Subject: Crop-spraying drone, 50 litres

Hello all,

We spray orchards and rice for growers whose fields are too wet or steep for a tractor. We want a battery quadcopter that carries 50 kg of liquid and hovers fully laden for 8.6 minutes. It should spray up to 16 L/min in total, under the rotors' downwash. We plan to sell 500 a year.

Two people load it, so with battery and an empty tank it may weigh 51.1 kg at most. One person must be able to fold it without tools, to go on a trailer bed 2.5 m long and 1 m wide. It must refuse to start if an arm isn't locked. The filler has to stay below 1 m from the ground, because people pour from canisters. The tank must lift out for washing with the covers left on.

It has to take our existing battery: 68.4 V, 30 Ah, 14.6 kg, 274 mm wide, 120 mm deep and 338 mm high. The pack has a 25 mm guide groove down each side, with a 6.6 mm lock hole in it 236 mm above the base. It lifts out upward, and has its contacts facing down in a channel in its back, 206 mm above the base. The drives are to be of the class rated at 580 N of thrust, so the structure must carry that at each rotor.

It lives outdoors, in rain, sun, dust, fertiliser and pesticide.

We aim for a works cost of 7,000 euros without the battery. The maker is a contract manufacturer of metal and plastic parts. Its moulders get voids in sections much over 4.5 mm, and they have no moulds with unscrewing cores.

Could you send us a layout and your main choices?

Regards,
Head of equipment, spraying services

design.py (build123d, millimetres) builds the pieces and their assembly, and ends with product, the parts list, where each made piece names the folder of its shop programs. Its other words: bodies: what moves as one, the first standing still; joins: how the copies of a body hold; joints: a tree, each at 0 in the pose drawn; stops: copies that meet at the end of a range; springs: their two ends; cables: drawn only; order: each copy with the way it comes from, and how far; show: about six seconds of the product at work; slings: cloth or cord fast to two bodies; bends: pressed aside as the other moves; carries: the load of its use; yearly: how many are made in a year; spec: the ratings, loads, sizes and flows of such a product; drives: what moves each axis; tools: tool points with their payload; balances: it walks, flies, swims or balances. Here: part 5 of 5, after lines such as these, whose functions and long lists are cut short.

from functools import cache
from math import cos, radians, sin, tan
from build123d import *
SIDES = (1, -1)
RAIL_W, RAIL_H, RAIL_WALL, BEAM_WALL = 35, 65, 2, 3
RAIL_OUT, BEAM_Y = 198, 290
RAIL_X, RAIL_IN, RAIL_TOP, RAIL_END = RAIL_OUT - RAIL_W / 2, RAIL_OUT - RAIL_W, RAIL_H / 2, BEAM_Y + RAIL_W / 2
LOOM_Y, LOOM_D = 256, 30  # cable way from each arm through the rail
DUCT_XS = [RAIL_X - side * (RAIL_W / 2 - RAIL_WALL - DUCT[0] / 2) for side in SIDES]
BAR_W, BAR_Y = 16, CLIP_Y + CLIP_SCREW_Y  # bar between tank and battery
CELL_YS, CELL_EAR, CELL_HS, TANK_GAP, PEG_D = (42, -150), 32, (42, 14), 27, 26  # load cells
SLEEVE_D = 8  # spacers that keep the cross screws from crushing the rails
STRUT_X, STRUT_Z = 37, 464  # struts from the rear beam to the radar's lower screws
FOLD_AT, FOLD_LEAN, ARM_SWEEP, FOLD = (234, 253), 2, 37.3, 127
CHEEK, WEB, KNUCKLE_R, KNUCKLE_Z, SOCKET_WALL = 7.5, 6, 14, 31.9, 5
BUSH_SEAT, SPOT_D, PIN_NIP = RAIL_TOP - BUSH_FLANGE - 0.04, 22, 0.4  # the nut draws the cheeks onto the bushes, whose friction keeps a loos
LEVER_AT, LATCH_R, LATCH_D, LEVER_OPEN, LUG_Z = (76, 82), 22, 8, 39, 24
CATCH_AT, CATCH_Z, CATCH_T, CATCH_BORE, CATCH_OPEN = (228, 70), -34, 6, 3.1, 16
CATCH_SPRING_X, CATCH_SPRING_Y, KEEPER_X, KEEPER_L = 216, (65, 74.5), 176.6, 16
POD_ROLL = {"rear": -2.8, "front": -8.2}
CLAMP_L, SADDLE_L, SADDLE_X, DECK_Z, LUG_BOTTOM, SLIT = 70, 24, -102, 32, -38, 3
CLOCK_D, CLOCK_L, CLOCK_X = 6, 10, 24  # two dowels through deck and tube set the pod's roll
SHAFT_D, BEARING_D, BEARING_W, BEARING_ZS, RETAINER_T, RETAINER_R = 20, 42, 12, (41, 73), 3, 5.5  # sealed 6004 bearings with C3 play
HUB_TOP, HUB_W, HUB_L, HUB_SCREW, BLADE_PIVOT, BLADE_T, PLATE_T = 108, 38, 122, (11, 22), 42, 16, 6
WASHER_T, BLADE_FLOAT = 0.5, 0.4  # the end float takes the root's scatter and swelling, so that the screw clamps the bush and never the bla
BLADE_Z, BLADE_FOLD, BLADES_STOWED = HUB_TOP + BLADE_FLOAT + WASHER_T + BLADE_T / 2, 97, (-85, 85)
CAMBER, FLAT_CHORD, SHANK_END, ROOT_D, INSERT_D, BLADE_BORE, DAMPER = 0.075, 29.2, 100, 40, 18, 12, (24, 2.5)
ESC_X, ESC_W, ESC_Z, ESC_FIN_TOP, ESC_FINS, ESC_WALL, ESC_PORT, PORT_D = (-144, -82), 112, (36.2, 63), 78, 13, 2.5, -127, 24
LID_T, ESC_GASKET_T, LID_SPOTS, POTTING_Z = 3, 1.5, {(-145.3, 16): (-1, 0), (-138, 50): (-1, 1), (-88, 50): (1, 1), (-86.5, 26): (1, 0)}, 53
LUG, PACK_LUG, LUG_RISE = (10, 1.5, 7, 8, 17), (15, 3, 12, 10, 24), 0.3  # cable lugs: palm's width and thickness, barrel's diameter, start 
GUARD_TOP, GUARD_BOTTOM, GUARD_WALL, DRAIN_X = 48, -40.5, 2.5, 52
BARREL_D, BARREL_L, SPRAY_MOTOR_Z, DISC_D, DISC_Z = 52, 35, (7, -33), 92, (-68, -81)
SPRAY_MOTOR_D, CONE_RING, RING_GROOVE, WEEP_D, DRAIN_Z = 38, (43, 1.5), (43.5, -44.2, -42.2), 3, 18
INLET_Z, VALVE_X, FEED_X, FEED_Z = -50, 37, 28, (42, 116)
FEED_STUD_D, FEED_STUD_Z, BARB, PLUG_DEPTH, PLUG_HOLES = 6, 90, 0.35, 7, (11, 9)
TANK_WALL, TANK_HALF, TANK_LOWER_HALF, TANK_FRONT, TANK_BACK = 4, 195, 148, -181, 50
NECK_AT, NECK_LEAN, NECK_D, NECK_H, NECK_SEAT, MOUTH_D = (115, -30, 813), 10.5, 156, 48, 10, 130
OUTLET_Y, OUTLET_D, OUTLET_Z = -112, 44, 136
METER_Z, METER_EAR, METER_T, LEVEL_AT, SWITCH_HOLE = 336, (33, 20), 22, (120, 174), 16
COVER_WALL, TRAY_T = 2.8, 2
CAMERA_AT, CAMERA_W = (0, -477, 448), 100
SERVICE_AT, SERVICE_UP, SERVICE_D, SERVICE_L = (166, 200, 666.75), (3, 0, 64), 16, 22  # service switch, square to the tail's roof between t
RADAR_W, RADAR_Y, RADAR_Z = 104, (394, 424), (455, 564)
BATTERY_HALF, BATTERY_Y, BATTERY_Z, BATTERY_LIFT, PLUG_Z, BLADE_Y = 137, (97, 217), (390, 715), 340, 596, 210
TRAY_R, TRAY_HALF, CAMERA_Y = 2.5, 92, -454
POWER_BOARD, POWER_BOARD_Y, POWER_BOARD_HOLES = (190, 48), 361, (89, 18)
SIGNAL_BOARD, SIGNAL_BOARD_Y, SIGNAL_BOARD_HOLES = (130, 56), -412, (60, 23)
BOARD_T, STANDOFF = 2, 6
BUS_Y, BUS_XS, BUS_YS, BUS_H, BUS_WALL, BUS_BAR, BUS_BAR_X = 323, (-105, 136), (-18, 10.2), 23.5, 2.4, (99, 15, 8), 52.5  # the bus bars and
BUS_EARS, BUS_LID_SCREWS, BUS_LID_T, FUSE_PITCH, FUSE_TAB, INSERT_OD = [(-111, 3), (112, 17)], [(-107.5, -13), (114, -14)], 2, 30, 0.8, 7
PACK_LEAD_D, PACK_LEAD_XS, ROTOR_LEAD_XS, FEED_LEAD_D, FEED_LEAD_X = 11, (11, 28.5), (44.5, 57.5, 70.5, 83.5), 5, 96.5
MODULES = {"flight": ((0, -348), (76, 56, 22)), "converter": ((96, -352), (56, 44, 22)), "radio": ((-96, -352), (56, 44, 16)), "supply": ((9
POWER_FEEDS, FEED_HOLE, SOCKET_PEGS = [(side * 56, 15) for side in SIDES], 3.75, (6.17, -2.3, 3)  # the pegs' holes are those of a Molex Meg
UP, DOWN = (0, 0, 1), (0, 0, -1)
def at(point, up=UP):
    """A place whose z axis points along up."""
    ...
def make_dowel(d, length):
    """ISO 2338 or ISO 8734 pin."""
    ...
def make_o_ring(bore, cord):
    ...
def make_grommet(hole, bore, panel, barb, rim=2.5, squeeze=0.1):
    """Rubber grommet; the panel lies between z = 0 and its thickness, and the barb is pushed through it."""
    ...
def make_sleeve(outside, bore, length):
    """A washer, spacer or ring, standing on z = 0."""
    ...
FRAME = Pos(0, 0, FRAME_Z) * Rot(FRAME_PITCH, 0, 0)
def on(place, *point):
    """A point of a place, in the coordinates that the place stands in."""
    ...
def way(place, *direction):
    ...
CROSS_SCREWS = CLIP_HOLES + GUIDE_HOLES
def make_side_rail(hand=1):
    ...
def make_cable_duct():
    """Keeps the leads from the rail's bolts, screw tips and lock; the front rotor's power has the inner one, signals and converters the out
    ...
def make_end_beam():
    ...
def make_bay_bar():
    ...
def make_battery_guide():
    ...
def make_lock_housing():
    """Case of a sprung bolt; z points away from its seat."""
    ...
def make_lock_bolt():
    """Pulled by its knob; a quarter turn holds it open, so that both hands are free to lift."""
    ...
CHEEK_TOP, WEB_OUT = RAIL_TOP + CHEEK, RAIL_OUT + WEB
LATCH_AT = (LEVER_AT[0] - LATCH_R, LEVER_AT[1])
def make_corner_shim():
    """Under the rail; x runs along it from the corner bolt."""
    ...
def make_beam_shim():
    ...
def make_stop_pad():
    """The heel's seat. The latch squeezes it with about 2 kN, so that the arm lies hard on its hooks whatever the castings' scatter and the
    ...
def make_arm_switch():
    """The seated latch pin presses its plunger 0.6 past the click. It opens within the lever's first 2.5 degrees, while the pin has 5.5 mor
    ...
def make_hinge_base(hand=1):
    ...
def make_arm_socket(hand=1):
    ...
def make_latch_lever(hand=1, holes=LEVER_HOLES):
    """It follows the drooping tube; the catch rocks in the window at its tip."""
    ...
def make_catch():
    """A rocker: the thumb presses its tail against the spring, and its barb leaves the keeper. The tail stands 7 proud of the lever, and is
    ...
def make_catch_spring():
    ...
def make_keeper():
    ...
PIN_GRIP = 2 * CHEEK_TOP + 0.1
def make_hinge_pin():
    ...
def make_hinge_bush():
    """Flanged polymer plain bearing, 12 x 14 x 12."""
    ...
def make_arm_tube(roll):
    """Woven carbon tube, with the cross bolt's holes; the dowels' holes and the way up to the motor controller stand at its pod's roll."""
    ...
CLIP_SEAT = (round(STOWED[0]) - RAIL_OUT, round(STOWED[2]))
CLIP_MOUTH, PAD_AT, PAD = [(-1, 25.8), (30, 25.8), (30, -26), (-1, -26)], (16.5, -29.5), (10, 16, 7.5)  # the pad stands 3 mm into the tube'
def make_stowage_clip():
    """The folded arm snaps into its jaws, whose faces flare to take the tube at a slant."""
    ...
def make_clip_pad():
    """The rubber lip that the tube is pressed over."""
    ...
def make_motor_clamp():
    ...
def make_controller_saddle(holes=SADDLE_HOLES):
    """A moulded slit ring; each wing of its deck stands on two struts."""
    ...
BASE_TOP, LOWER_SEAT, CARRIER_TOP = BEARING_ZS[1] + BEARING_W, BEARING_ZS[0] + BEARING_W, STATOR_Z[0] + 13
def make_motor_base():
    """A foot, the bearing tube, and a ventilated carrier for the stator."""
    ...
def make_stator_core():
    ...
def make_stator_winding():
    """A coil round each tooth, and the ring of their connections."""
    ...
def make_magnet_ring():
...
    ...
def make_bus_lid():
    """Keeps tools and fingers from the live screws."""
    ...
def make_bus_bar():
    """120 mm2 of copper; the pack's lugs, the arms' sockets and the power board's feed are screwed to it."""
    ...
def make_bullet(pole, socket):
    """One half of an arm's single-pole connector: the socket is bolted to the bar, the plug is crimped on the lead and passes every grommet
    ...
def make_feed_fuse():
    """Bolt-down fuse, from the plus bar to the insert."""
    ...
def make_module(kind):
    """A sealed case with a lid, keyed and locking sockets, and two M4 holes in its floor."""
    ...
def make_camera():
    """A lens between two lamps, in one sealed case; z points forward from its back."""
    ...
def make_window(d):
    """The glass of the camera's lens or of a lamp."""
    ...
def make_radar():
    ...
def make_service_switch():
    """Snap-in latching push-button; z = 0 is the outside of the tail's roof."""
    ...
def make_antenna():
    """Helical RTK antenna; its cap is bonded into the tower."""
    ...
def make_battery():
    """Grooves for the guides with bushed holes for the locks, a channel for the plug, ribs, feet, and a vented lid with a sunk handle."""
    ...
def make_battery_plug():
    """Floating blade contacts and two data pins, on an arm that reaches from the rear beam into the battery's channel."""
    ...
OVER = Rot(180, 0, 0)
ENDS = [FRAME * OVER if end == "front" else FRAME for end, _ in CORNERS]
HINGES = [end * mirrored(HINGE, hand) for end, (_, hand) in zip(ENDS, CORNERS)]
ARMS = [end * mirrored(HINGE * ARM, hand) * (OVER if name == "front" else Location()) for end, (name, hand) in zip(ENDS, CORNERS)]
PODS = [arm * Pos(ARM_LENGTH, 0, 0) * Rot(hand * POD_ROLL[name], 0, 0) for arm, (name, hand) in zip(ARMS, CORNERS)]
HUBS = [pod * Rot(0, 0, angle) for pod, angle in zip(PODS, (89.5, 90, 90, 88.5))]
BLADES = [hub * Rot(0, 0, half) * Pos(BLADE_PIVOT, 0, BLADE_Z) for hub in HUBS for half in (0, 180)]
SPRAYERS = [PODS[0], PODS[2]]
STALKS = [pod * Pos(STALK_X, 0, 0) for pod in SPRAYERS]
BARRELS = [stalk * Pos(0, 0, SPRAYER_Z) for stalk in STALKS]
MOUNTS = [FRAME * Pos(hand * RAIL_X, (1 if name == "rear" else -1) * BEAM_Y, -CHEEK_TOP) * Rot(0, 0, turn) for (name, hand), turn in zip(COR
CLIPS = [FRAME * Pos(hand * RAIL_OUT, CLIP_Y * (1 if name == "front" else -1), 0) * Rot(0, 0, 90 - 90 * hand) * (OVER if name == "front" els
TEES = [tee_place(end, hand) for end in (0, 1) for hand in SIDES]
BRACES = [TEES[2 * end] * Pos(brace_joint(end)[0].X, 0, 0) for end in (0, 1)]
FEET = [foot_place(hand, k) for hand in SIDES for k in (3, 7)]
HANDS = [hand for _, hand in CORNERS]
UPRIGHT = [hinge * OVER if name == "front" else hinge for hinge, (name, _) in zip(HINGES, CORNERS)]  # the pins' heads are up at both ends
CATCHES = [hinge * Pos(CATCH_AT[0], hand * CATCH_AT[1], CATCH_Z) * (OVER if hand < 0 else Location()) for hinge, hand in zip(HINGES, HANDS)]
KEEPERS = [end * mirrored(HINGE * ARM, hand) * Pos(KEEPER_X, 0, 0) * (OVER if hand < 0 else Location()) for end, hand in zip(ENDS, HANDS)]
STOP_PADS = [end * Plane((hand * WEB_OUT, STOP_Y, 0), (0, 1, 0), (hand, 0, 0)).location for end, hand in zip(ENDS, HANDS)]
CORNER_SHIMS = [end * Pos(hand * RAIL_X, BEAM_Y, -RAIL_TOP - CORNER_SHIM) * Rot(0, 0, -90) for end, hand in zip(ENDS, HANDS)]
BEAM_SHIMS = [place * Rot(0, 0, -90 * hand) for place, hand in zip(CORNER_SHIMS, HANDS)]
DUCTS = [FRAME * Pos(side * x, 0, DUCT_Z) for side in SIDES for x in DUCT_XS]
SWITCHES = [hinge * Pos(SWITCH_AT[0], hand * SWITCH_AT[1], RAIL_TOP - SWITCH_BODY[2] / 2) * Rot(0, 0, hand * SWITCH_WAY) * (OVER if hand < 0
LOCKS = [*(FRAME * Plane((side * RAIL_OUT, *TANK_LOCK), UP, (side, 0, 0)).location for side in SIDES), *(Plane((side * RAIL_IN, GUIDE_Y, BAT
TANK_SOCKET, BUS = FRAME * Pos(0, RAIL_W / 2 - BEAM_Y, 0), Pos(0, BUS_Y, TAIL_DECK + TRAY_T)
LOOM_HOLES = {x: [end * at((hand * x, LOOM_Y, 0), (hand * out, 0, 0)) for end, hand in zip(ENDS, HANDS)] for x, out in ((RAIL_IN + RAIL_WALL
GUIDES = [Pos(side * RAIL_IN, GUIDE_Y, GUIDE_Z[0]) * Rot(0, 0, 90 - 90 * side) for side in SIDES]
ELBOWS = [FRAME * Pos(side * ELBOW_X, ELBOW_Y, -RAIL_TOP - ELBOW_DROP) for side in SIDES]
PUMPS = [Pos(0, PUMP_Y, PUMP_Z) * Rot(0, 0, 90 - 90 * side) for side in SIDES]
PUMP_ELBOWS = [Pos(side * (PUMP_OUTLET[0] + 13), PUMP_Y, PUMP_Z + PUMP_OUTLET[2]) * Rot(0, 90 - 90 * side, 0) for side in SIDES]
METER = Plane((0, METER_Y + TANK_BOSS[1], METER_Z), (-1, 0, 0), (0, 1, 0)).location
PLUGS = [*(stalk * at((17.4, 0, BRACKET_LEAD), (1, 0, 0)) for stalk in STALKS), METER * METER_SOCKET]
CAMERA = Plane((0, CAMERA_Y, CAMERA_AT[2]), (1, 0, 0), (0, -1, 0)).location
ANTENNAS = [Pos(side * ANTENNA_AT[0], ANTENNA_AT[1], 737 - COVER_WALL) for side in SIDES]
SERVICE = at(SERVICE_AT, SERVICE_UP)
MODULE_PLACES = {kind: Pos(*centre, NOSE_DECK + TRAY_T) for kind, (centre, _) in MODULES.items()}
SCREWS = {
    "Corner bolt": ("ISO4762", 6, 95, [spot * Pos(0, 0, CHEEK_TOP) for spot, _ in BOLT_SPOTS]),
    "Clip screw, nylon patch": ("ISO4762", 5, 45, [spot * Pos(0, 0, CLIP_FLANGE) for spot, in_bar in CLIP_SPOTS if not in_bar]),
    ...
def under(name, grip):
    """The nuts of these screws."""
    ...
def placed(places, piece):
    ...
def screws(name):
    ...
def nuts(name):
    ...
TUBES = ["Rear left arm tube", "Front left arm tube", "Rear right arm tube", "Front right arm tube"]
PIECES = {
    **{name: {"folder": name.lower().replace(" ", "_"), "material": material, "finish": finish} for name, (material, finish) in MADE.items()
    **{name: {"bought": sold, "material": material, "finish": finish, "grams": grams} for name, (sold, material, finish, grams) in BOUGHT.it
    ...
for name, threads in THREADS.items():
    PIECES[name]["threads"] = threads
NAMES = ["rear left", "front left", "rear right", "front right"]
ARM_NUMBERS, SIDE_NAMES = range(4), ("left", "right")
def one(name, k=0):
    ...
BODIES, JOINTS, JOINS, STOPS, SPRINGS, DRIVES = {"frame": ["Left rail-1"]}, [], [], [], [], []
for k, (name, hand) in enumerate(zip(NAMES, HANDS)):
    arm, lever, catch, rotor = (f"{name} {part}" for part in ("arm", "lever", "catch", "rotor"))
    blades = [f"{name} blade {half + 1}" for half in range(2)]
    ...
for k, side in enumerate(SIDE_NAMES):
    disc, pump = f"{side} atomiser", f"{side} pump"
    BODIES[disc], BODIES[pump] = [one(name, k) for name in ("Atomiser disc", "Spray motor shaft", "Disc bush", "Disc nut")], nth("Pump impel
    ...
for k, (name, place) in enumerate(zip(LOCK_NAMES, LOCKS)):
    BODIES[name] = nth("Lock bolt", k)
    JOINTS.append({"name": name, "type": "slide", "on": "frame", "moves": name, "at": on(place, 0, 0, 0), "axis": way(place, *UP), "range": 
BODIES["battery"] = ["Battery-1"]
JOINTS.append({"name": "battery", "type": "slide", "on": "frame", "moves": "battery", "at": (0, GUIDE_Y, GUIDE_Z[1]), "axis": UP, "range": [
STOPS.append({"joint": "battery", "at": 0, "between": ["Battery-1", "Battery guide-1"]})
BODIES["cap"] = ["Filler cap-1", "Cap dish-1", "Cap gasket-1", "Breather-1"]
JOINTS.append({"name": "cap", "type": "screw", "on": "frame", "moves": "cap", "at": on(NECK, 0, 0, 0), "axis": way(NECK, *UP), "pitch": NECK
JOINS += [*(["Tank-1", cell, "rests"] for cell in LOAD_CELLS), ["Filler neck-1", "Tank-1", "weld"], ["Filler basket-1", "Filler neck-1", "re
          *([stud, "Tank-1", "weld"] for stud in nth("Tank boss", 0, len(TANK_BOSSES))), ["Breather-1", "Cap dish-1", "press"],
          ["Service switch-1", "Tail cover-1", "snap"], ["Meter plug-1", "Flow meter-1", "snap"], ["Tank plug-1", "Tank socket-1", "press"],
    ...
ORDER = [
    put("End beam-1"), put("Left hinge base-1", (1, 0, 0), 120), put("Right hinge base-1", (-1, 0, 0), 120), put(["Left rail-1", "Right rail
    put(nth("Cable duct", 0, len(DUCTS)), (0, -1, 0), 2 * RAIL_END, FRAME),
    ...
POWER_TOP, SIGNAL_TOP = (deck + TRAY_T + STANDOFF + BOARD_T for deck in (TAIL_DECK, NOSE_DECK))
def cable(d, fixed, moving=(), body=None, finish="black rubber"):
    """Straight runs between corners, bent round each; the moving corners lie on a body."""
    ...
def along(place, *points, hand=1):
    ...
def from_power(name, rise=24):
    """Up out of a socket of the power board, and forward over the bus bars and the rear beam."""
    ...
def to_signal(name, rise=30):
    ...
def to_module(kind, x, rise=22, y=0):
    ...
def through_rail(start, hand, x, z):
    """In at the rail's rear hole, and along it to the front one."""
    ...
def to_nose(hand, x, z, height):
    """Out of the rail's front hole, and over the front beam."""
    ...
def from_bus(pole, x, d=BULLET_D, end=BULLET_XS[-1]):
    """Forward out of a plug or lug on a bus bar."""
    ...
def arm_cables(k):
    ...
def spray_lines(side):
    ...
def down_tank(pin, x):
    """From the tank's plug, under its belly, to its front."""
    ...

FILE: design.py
def body_cables():
    x, y, z = from_power("left lock", 20)[1]
    yield cable(2.5, [on(SERVICE, 0, 0, -SERVICE_L), (165, SERVICE_AT[1], 631), (165, y - 4.5, z), (x, y - 3.5, z), (x, y - 3.5, z - 14)])
    for pole, colour in zip(SIDES, ("red rubber", "black rubber")):
        for x in PACK_LEAD_XS:
            bar, (_, _, z) = from_bus(pole, x, PACK_LUG[2], PACK_LUG[4])
            yield cable(PACK_LEAD_D, [(pole * x, 240, PLUG_Z), (pole * x, 240, z), bar], finish=colour)
        lug, (x, y) = BUS * FEED_LUGS[pole < 0], POWER_FEEDS[pole < 0]
        out = [on(lug, reach, 0, LUG[2] / 2 + LUG_RISE) for reach in (LUG[4], LUG[4] + 16)]
        yield cable(FEED_LEAD_D, [*out, (x, POWER_BOARD_Y + y, POWER_TOP + 26), (x, POWER_BOARD_Y + y, POWER_TOP)], finish=colour)
    yield cable(3, [*from_power("battery", 22)[:2], (0, 230, POWER_TOP + 22), (0, 230, PLUG_Z)])
    yield cable(5, through_rail(from_power("converter", 28), 1, DUCT_XS[1], -8) + to_nose(1, 84, -8, 44)[:-1] + to_module("converter", 0, 66))
    yield cable(4, through_rail(from_power("flight supply", 28), 1, DUCT_XS[1], 2) + to_nose(1, 74, 2, 50) + to_module("supply", 16, 60))
    yield cable(4, to_module("supply", -16, 40)[::-1] + to_module("flight", 0, 34, 16))
    yield cable(5, through_rail(from_power("trunk", 28), -1, DUCT_XS[1], -8) + to_nose(-1, 16, -8, 44)[:1] + to_nose(-1, 44, -8, 44)[1:] + to_signal("trunk", 56))
    for side, antenna in zip(SIDES, ANTENNAS):
        lead = [on(antenna, 0, 0, -56), on(antenna, 0, 0, -80), (side * 110, 248, 650)]
        yield cable(3, through_rail(lead, side, DUCT_XS[1], 6.5) + to_nose(side, 38, 6.5, 54) + to_module("flight", 16 * side, 46, -16))
        cell = along(FRAME, (RAIL_X - 9, CELL_YS[0] - 11, RAIL_TOP + 9), (156, 0, RAIL_TOP + 9), (156, -243, RAIL_TOP + 12), (85, -265, RAIL_TOP + 12), (60, -RAIL_END - 14, RAIL_TOP + 12), hand=side)
        yield cable(3, cell + to_signal(f"{SIDE_NAMES[side < 0]} cell", 46))
        cell = along(FRAME, (RAIL_X - 11, CELL_YS[1] - 8, RAIL_TOP + 4), (157, -185, RAIL_TOP + 5), (157, -243, RAIL_TOP + 6), (50, -262, RAIL_TOP + 8), hand=side)
        yield cable(3, cell + [on(FRAME, 22 + 1.5 * side, -RAIL_END - 14, RAIL_TOP + 9)] + [(x + 1.5 * side, y, z) for x, y, z in to_signal("front cell", 50)])
    for kind, x, y, name in (("converter", -16, 0, "converter"), ("flight", 0, -16, "flight outputs"), ("flight", 0, 0, "flight inputs"), ("radio", 16, 0, "radio")):
        yield cable(4, to_module(kind, x, 16, y)[::-1] + to_signal(name, MODULES[kind][1][2] + 12))
    yield cable(3, [(0, CAMERA_Y - 1, CAMERA_AT[2] + 44), (0, CAMERA_Y - 1, SIGNAL_TOP + 26)] + to_signal("camera", 26))
    x, z = LEVEL_AT
    yield cable(3, [on(LEVEL_SWITCH, 0, 0, 10), (x, TANK_FRONT - 21, z), (90, TANK_FRONT - 21, z + 4), (40, TANK_FRONT - 4, z + 30), (-4, TANK_FRONT - 4, 270), *down_tank(0, -4)[::-1]])
    yield cable(3, along(TANK_SOCKET, (-8, 10, 14), (-8, 10, RAIL_TOP + 9)) + [on(FRAME, -8, -RAIL_END - 14, RAIL_TOP + 9)] + to_signal("level", 50))
    _, y, z = end = on(PLUGS[2], 0, 0, 16)
    yield cable(4, [*from_power("flow meter", 22), (95, 240, 610), (146, 232, 530), (146, 200, 480), (146, 82, 465), (70, 82, 400), (70, y, z), end])
    y, z = sum(RADAR_Y) / 2, RADAR_Z[1] - 49
    yield cable(3, [(-RADAR_W / 2, y, z), (-90, y - 4, z), (-125, 380, z + 12), (-167, 356, 580), (-167, 356, POWER_TOP + 14), (-110, 352, POWER_TOP + 25), (-50, 360, POWER_TOP + 30), *from_power("radar", 28)[1::-1]])


CABLES = [*(lead for k in ARM_NUMBERS for lead in arm_cables(k)), *(line for side in SIDES for line in spray_lines(side)), *body_cables()]


if __name__ == "__main__":
    assembly = Compound(children=[
        FRAME * Pos(RAIL_X, 0, 0) * make_side_rail(1),  # Left rail-1
        FRAME * Pos(-RAIL_X, 0, 0) * make_side_rail(-1),  # Right rail-1
        *placed([FRAME * at((side * RAIL_OUT, y, z), (-side, 0, 0)) for side in SIDES for y, z in CROSS_SCREWS], make_sleeve(SLEEVE_D, 5.3, RAIL_W - RAIL_WALL)),  # Rail spacer
        *placed([FRAME * Pos(0, BEAM_Y, 0), FRAME * Pos(0, -BEAM_Y, 0) * OVER], make_end_beam()),  # End beam
        FRAME * Pos(0, BAR_Y, 0) * make_bay_bar(),  # Bay bar-1
        *placed(ENDS[:2], make_hinge_base(1)),  # Left hinge base
        *placed(ENDS[2:], make_hinge_base(-1)),  # Right hinge base
        *placed(CORNER_SHIMS, make_corner_shim()),  # Corner shim
        *placed(BEAM_SHIMS, make_beam_shim()),  # Beam shim
        *placed(DUCTS, make_cable_duct()),  # Cable duct
        *placed(STOP_PADS, make_stop_pad()),  # Stop pad
        *placed(SWITCHES, make_arm_switch()),  # Arm switch
        *placed(LOCKS, make_lock_housing()),  # Lock housing
        *placed(LOCKS, make_lock_bolt()),  # Lock bolt
        *placed(LOOM_HOLES[RAIL_IN + RAIL_WALL], make_grommet(LOOM_D, 27, RAIL_WALL, 0.6, 1.4)),  # Rail grommet
        *placed(LOOM_HOLES[RAIL_OUT - RAIL_WALL], make_grommet(LOOM_D, 27, RAIL_WALL + WEB, 0.6, 1.4)),  # Hinge grommet
        *placed(GUIDES, make_battery_guide()),  # Battery guide
        *placed(CLIPS, make_stowage_clip()),  # Stowage clip
        *placed([clip * Pos(CLIP_SEAT[0] + PAD_AT[0], 0, CLIP_SEAT[1] + PAD_AT[1]) for clip in CLIPS], make_clip_pad()),  # Clip pad
        *placed(CELLS[:2], make_load_cell(0)),  # Rear load cell
        *placed(CELLS[2:], make_load_cell(1)),  # Front load cell
        *placed(MOUNTS, make_leg_mount()),  # Leg mount
        *placed(under("Corner bolt", 2 * CHEEK_TOP), make_limiter()),  # Compression limiter
        FRAME * make_skid(1),  # Left skid-1
        FRAME * make_skid(-1),  # Right skid-1
        BRACES[0] * make_brace(0),  # Front brace-1
        BRACES[1] * make_brace(1),  # Rear brace-1
        *placed(TEES, make_tee_half(1)),  # Tee half A
        *placed(TEES, make_tee_half(-1)),  # Tee half B
        *placed(FEET, make_foot()),  # Foot
        *placed(HINGES[:2], make_arm_socket(1)),  # Left arm socket
        *placed(HINGES[2:], make_arm_socket(-1)),  # Right arm socket
        *placed([hinge * at((0, 0, side * BUSH_SEAT), (0, 0, side)) for hinge in HINGES for side in SIDES], make_hinge_bush()),  # Hinge bush
        *placed([pin * Pos(0, 0, PIN_GRIP / 2) for pin in UPRIGHT], make_hinge_pin()),  # Hinge pin
        *placed(HINGES[:2], make_latch_lever(1)),  # Left latch lever
        *placed(HINGES[2:], make_latch_lever(-1)),  # Right latch lever
        *placed([hinge * Pos(LEVER_AT[0], hand * LEVER_AT[1], -30) for hinge, hand in zip(HINGES, HANDS)], make_dowel(LATCH_D, 60)),  # Lever pin
        *placed([hinge * Pos(LATCH_AT[0], hand * LATCH_AT[1], -40) for hinge, hand in zip(HINGES, HANDS)], make_dowel(LATCH_D, 80)),  # Latch pin
        *placed(CATCHES, make_catch()),  # Catch
        *placed([catch * Pos(0, 0, -10) for catch in CATCHES], make_dowel(3, 20)),  # Catch pin
        *placed([catch * at((CATCH_SPRING_X - CATCH_AT[0], CATCH_SPRING_Y[0] - CATCH_AT[1], 0), (0, 1, 0)) for catch in CATCHES], make_catch_spring()),  # Catch spring
        *placed(KEEPERS, make_keeper()),  # Keeper
        ARMS[0] * make_arm_tube(POD_ROLL["rear"]),  # Rear left arm tube-1
        ARMS[1] * make_arm_tube(POD_ROLL["front"]),  # Front left arm tube-1
        ARMS[2] * make_arm_tube(-POD_ROLL["rear"]),  # Rear right arm tube-1
        ARMS[3] * make_arm_tube(-POD_ROLL["front"]),  # Front right arm tube-1
        *placed([pod * Pos(side * CLOCK_X, 0, DECK_Z - CLOCK_L - 0.2) for pod in PODS for side in SIDES], make_dowel(CLOCK_D, CLOCK_L)),  # Pod dowel
        *placed(PODS, make_motor_clamp()),  # Motor clamp
        *placed([pod * Pos(SADDLE_X, 0, 0) for pod in PODS], make_controller_saddle()),  # Controller saddle
        *placed(PODS, make_controller_case()),  # Controller case
        *placed(PODS, make_controller_board()),  # Controller power stage
        *placed([pod * Pos(0, 0, DECK_Z) for pod in PODS], make_controller_lid()),  # Controller lid
        *placed([pod * Pos(ESC_PORT, 0, DECK_Z) for pod in PODS], make_lid_grommet()),  # Lid grommet
        *placed([pod * Pos(0, 0, DECK_Z + LID_T) for pod in PODS], make_controller_gasket()),  # Controller gasket
        *placed(PODS, make_controller_potting()),  # Controller potting
        *placed(PODS, make_phase_grommet()),  # Phase grommet
        *placed([pod * post for pod in PODS for post in PHASE_POSTS], make_lug(4)),  # Phase lug
        *placed([pod * post for pod in PODS for post in SUPPLY_POSTS], make_flag_lug()),  # Supply lug
        *placed(PODS, make_pod_guard()),  # Pod guard
        *placed([pod * Pos(0, 0, GUARD_BOTTOM - 3) for pod in PODS[1::2]], make_pod_plate()),  # Pod plate
        *placed(PODS, make_motor_base()),  # Motor base
        *placed(PODS, make_stator_core()),  # Stator core
        *placed(PODS, make_stator_winding()),  # Stator winding
        *placed([pod * Pos(0, 0, z) for pod in PODS for z in BEARING_ZS], make_sleeve(BEARING_D, 27.1, BEARING_W)),  # Bearing outer ring
        *placed([pod * Pos(0, 0, z) for pod in PODS for z in BEARING_ZS], make_sleeve(27, SHAFT_D, BEARING_W)),  # Bearing inner ring
        *placed([pod * Pos(0, 0, LOWER_SEAT) for pod in PODS], make_bearing_spacer()),  # Bearing spacer
        *placed(HUBS, make_magnet_ring()),  # Magnet ring
        *placed(HUBS, make_rotor_bell()),  # Rotor bell
        *placed(HUBS, make_motor_shaft()),  # Motor shaft
        *placed([hub * Pos(0, 0, BEARING_ZS[0] - RETAINER_T) for hub in HUBS], make_shaft_retainer()),  # Shaft retainer
        *placed(HUBS, make_blade_hub()),  # Blade hub
        *placed([hub * Pos(0, 0, PLATE_Z) for hub in HUBS], make_hub_plate()),  # Hub plate
        *placed([blade * Pos(0, 0, HUB_TOP - BLADE_Z) for blade in BLADES], make_blade_bush()),  # Blade bush
        *placed([blade * Pos(0, 0, z) for blade in BLADES for z in (-BLADE_T / 2 - WASHER_T, BLADE_T / 2)], make_blade_washer()),  # Blade friction washer

        *placed([blade * Pos(0, 0, DAMPER_GROOVE[2] + DAMPER_H / 2 - BLADE_Z) for blade in BLADES], make_o_ring(*DAMPER)),  # Blade damper ring
        *placed([blade * Pos(0, 0, -BLADE_T / 2) for blade in BLADES], make_blade_insert()),  # Blade insert
        *placed(BLADES[:2] + BLADES[6:], make_blade(1)),  # Anticlockwise blade
        *placed(BLADES[2:6], make_blade(-1)),  # Clockwise blade
        *placed(BLADES[:2] + BLADES[6:], make_blade_core(1)),  # Anticlockwise core
        *placed(BLADES[2:6], make_blade_core(-1)),  # Clockwise core
        *placed(SPRAYERS, make_atomiser_bracket()),  # Atomiser bracket
        *placed(STALKS, make_atomiser_stalk()),  # Atomiser stalk
        *placed(BARRELS, make_atomiser_head()),  # Atomiser head
        *placed(BARRELS, make_atomiser_barrel()),  # Atomiser barrel
        *placed(BARRELS, make_atomiser_cone()),  # Atomiser cone
        *placed(BARRELS, make_atomiser_disc()),  # Atomiser disc
        *placed(BARRELS, make_disc_bush()),  # Disc bush
        *placed([barrel * Pos(0, 0, HEAD_FLOOR[0]) for barrel in BARRELS], make_head_grommet()),  # Head grommet
        *placed([barrel * Pos(0, 0, sum(RING_GROOVE[1:]) / 2) for barrel in BARRELS], make_o_ring(*CONE_RING)),  # Cone seal
        *placed(PLUGS[:2], make_sealed_plug(PLUG_HOLES[0])),  # Sealed plug
        PLUGS[2] * make_sealed_plug(PLUG_HOLES[1]),  # Meter plug-1
        *placed(BARRELS, make_spray_motor()),  # Spray motor
        *placed(BARRELS, make_spray_motor_shaft()),  # Spray motor shaft
        *placed([barrel * Pos(0, 0, SPRAY_MOTOR_Z[1] - 4) for barrel in BARRELS], make_sleeve(10.1, 4.9, 4)),  # Shaft seal
        *placed(under("Spray motor screw, nylon patch", 0), make_sleeve(7, 3.2, 0.5)),  # Sealing washer
        *placed(BARRELS, make_spray_valve()),  # Spray valve
        ELBOWS[0] * make_rail_elbow(1),  # Left rail elbow-1
        ELBOWS[1] * make_rail_elbow(-1),  # Right rail elbow-1
        Location() * make_tank(),  # Tank-1
        NECK * make_filler_neck(),  # Filler neck-1
        NECK * make_filler_cap(),  # Filler cap-1
        NECK * make_cap_dish(),  # Cap dish-1
        NECK * Pos(0, 0, NECK_H) * make_cap_gasket(),  # Cap gasket-1
        NECK * make_cap_tether(),  # Cap tether-1
        NECK * Pos(0, 0, NECK_H) * make_filler_basket(),  # Filler basket-1
        NECK * Pos(0, 0, VENT_Z) * make_breather(),  # Breather-1
        *placed(TANK_BOSSES, make_tank_boss()),  # Tank boss
        *placed(TANK_LUGS, make_tank_lug()),  # Tank lug
        TANK_SOCKET * make_tank_socket(),  # Tank socket-1
        TANK_SOCKET * make_tank_plug(),  # Tank plug-1
        Location() * make_suction_filter(),  # Suction filter-1
        Pos(0, OUTLET_Y, SEAL_Z) * make_outlet_seal(),  # Outlet seal-1
        *placed(PUMPS, make_pump()),  # Pump
        *placed(PUMPS, make_impeller()),  # Pump impeller
        *placed(PUMP_ELBOWS, make_stem_elbow()),  # Pump elbow
        METER * make_flow_meter(),  # Flow meter-1
        LEVEL_SWITCH * make_level_switch(),  # Level switch-1
        LEVEL_SWITCH * Pos(0, 0, -TANK_WALL) * make_grommet(SWITCH_HOLE, 11.4, TANK_WALL, 0.6),  # Switch grommet-1
        Location() * make_nose_tray(),  # Nose tray-1
        *placed(STAYS + TAIL_STAYS, make_nose_stay()),  # Nose stay
        *placed([Pos(side * STRUT_X, 0, 0) * STRUT for side in SIDES], make_radar_strut()),  # Radar strut
        Location() * make_tail_tray(),  # Tail tray-1
        BUS * make_bus_tub(),  # Bus tub-1
        *placed([BUS * bar for bar in BUS_BARS], make_bus_bar()),  # Bus bar
        BUS * Pos(0, 0, BUS_H) * make_bus_lid(),  # Bus lid-1
        *placed([BUS * lug for lug in PACK_LUGS], make_lug(6, PACK_LUG)),  # Pack lug
        *placed([BUS * lug for lug in FEED_LUGS], make_lug(5)),  # Feed lug
        BUS * Pos(FEED_LEAD_X, 0, BUS_TOP) * make_feed_fuse(),  # Feed fuse-1
        BUS * Pos(FUSE_X, 0, BUS_FLOOR) * make_sleeve(INSERT_OD, 5, BUS_BAR[2]),  # Fuse insert-1
        *placed([BUS * place for place in ROTOR_SOCKETS[:4]], make_bullet(1, True)),  # Plus socket
        *placed([BUS * place for place in ROTOR_SOCKETS[:4]], make_bullet(1, False)),  # Plus plug
        *placed([BUS * place for place in ROTOR_SOCKETS[4:]], make_bullet(-1, True)),  # Minus socket
        *placed([BUS * place for place in ROTOR_SOCKETS[4:]], make_bullet(-1, False)),  # Minus plug
        *placed(POWER_STANDS + SIGNAL_STANDS, make_sleeve(4.2, 3, TRAY_T + STANDOFF)),  # Stand-off
        Pos(0, POWER_BOARD_Y + 2, TAIL_DECK + TRAY_T) * OVER * make_board_support(),  # Board support-1
        Pos(0, POWER_BOARD_Y, TAIL_DECK + TRAY_T + STANDOFF) * make_power_board(),  # Power board-1
        Pos(0, SIGNAL_BOARD_Y, NOSE_DECK + TRAY_T + STANDOFF) * make_signal_board(),  # Signal board-1
        MODULE_PLACES["flight"] * make_module("flight"),  # Flight controller-1
        MODULE_PLACES["converter"] * make_module("converter"),  # Converter-1
        MODULE_PLACES["radio"] * make_module("radio"),  # Radio-1
        MODULE_PLACES["supply"] * make_module("supply"),  # Flight supply-1
        CAMERA * make_camera(),  # Camera-1
        CAMERA * Pos(0, 0, CAMERA_Y - CAMERA_AT[1] + 9) * make_window(15),  # Camera window-1
        *placed([CAMERA * Pos(side * 34, 0, CAMERA_Y - CAMERA_AT[1] - 3) for side in SIDES], make_window(16)),  # Lamp window
        Location() * make_radar(),  # Radar-1
        *placed(ANTENNAS, make_antenna()),  # Antenna
        SERVICE * make_service_switch(),  # Service switch-1
        Location() * make_battery_plug(),  # Battery plug-1
        Location() * make_battery(),  # Battery-1
        Location() * make_hood(),  # Hood-1
        Location() * make_chin(),  # Chin-1
        Location() * make_tail_cover(),  # Tail cover-1
        *screws("Corner bolt"),  # Corner bolt
        *screws("Clip screw, nylon patch"),  # Clip screw, nylon patch
        *screws("Bar screw, nylon patch"),  # Bar screw, nylon patch
        *screws("Lock screw"),  # Lock screw
        *screws("Switch screw, nylon patch"),  # Switch screw, nylon patch
        *screws("Lid screw, nylon patch"),  # Lid screw, nylon patch
        *screws("Terminal screw, thread lock"),  # Terminal screw, thread lock
        *screws("Pack screw, thread lock"),  # Pack screw, thread lock
        *screws("Bus screw, thread lock"),  # Bus screw, thread lock
        *screws("Bus lid screw"),  # Bus lid screw
        *screws("Strut screw, nylon patch"),  # Strut screw, nylon patch
        *screws("Shell screw, nylon patch"),  # Shell screw, nylon patch
        *screws("Stay screw"),  # Stay screw
        *screws("Deck screw"),  # Deck screw
        *screws("Guide screw, nylon patch"),  # Guide screw, nylon patch
        *screws("Cell screw"),  # Cell screw
        *screws("Elbow screw"),  # Elbow screw
        *screws("Leg screw"),  # Leg screw
        *screws("Tee screw"),  # Tee screw
        *screws("Brace screw"),  # Brace screw
        *screws("Foot screw"),  # Foot screw
        *screws("Tube bolt"),  # Tube bolt
        *screws("Pinch screw, nylon patch"),  # Pinch screw, nylon patch
        *screws("Saddle screw"),  # Saddle screw
        *screws("Motor screw, thread lock"),  # Motor screw, thread lock
        *screws("Retainer screw, thread lock"),  # Retainer screw, thread lock
        *screws("Hub screw, thread lock"),  # Hub screw, thread lock
        *screws("Plate screw, thread lock"),  # Plate screw, thread lock
        *screws("Blade screw, thread lock"),  # Blade screw, thread lock
        *screws("Controller screw, nylon patch"),  # Controller screw, nylon patch
        *screws("Guard screw, nylon patch"),  # Guard screw, nylon patch
        *screws("Stalk bolt"),  # Stalk bolt
        *screws("Spray motor screw, nylon patch"),  # Spray motor screw, nylon patch
        *screws("Tray screw"),  # Tray screw
        *screws("Plug screw"),  # Plug screw
        *screws("Board screw, nylon patch"),  # Board screw, nylon patch
        *screws("Module screw, nylon patch"),  # Module screw, nylon patch
        *screws("Cover screw"),  # Cover screw
        *screws("Tank screw, nylon patch"),  # Tank screw, nylon patch
        *nuts("Corner nut"),  # Corner nut
        *nuts("Clip nut"),  # Clip nut
        *nuts("Deck nut"),  # Deck nut
        *nuts("Disc nut"),  # Disc nut
        *nuts("Tee nut"),  # Tee nut
        *nuts("Brace nut"),  # Brace nut
        *nuts("Foot nut"),  # Foot nut
        *nuts("Saddle nut"),  # Saddle nut
        *nuts("Tube nut"),  # Tube nut
        *nuts("Stalk nut"),  # Stalk nut
        *nuts("Hinge nut"),  # Hinge nut
    ])


SPINNING = [f"{name} rotor" for name in NAMES]
SPRAYING = [f"{side} {part}" for side in SIDE_NAMES for part in ("atomiser", "pump")]
FULL_THRUST = 580  # the rating of this class of motor; these 1,206 mm rotors give 430 N at 2,800 rpm
PAYLOAD_KG = 50  # the tank holds 51 L to the brim
LOADED_HOURS = 0.144
SHOW = [
    {"move": {name: 360 for name in SPINNING}, "seconds": 1},
    {"move": {**{name: 1440 for name in SPINNING}, **{name: 1440 for name in SPRAYING}}, "seconds": 2.2, "steady": True},
    {"move": {**{f"{name} blade {half + 1}": angle for name in NAMES for half, angle in enumerate(BLADES_STOWED)}, **{f"{name} catch": CATCH_OPEN for name in NAMES}}, "seconds": 0.9},
    {"move": {f"{name} lever": LEVER_OPEN for name in NAMES}, "seconds": 0.5},
    {"move": {f"{name} arm": FOLD for name in NAMES}, "seconds": 1.4},
]
product = {
    "name": "Agricultural spraying quadcopter drone, 50 L",
    "yearly": 500,
    "pieces": PIECES,
    "bodies": BODIES,
    "joins": JOINS,
    "joints": JOINTS,
    "stops": STOPS,
    "springs": SPRINGS,
    "bends": [[one("Clip pad", k), one(TUBES[k])] for k in ARM_NUMBERS],
    "slings": [["Cap tether-1", "frame", "cap"]],  # its collar stays on the neck, and the cap turns on its plug
    "drives": DRIVES,
    "tools": [{"on": "Tank-1", "at": [0, -75, 500], "payload_kg": PAYLOAD_KG}],
    "carries": [{"on": ["Tank-1"], "newtons": 10 * PAYLOAD_KG}],
    "balances": True,
    "cables": CABLES,  # the 12 mm lines are hoses
    "order": ORDER,
    "show": SHOW,
    "spec": {"size": [None, None, 880], "grams": 51100, "volts": 68.4, "watts": 13800, "run_hours": LOADED_HOURS, "use": "aircraft, outdoor, wet", "rpm": 2130,
             "loads": [{"on": one("Blade hub", k), "newtons": FULL_THRUST, "way": way(HUBS[k], *UP), "at": on(HUBS[k], 0, 0, BLADE_Z)} for k in range(2)],
             "flows": [{"of": "water", "bar": 0.1, "in": [0, OUTLET_Y, OUTLET_Z + 8], "out": on(PUMP_ELBOWS[0], 0, 26, 0), "bore": 7},
                       {"of": "water", "bar": 0.1, "in": on(BARRELS[0], FEED_X, 0, FEED_Z[1] - 3), "out": on(BARRELS[0], 6.2, 0, -65), "bore": 2.5}]},
}
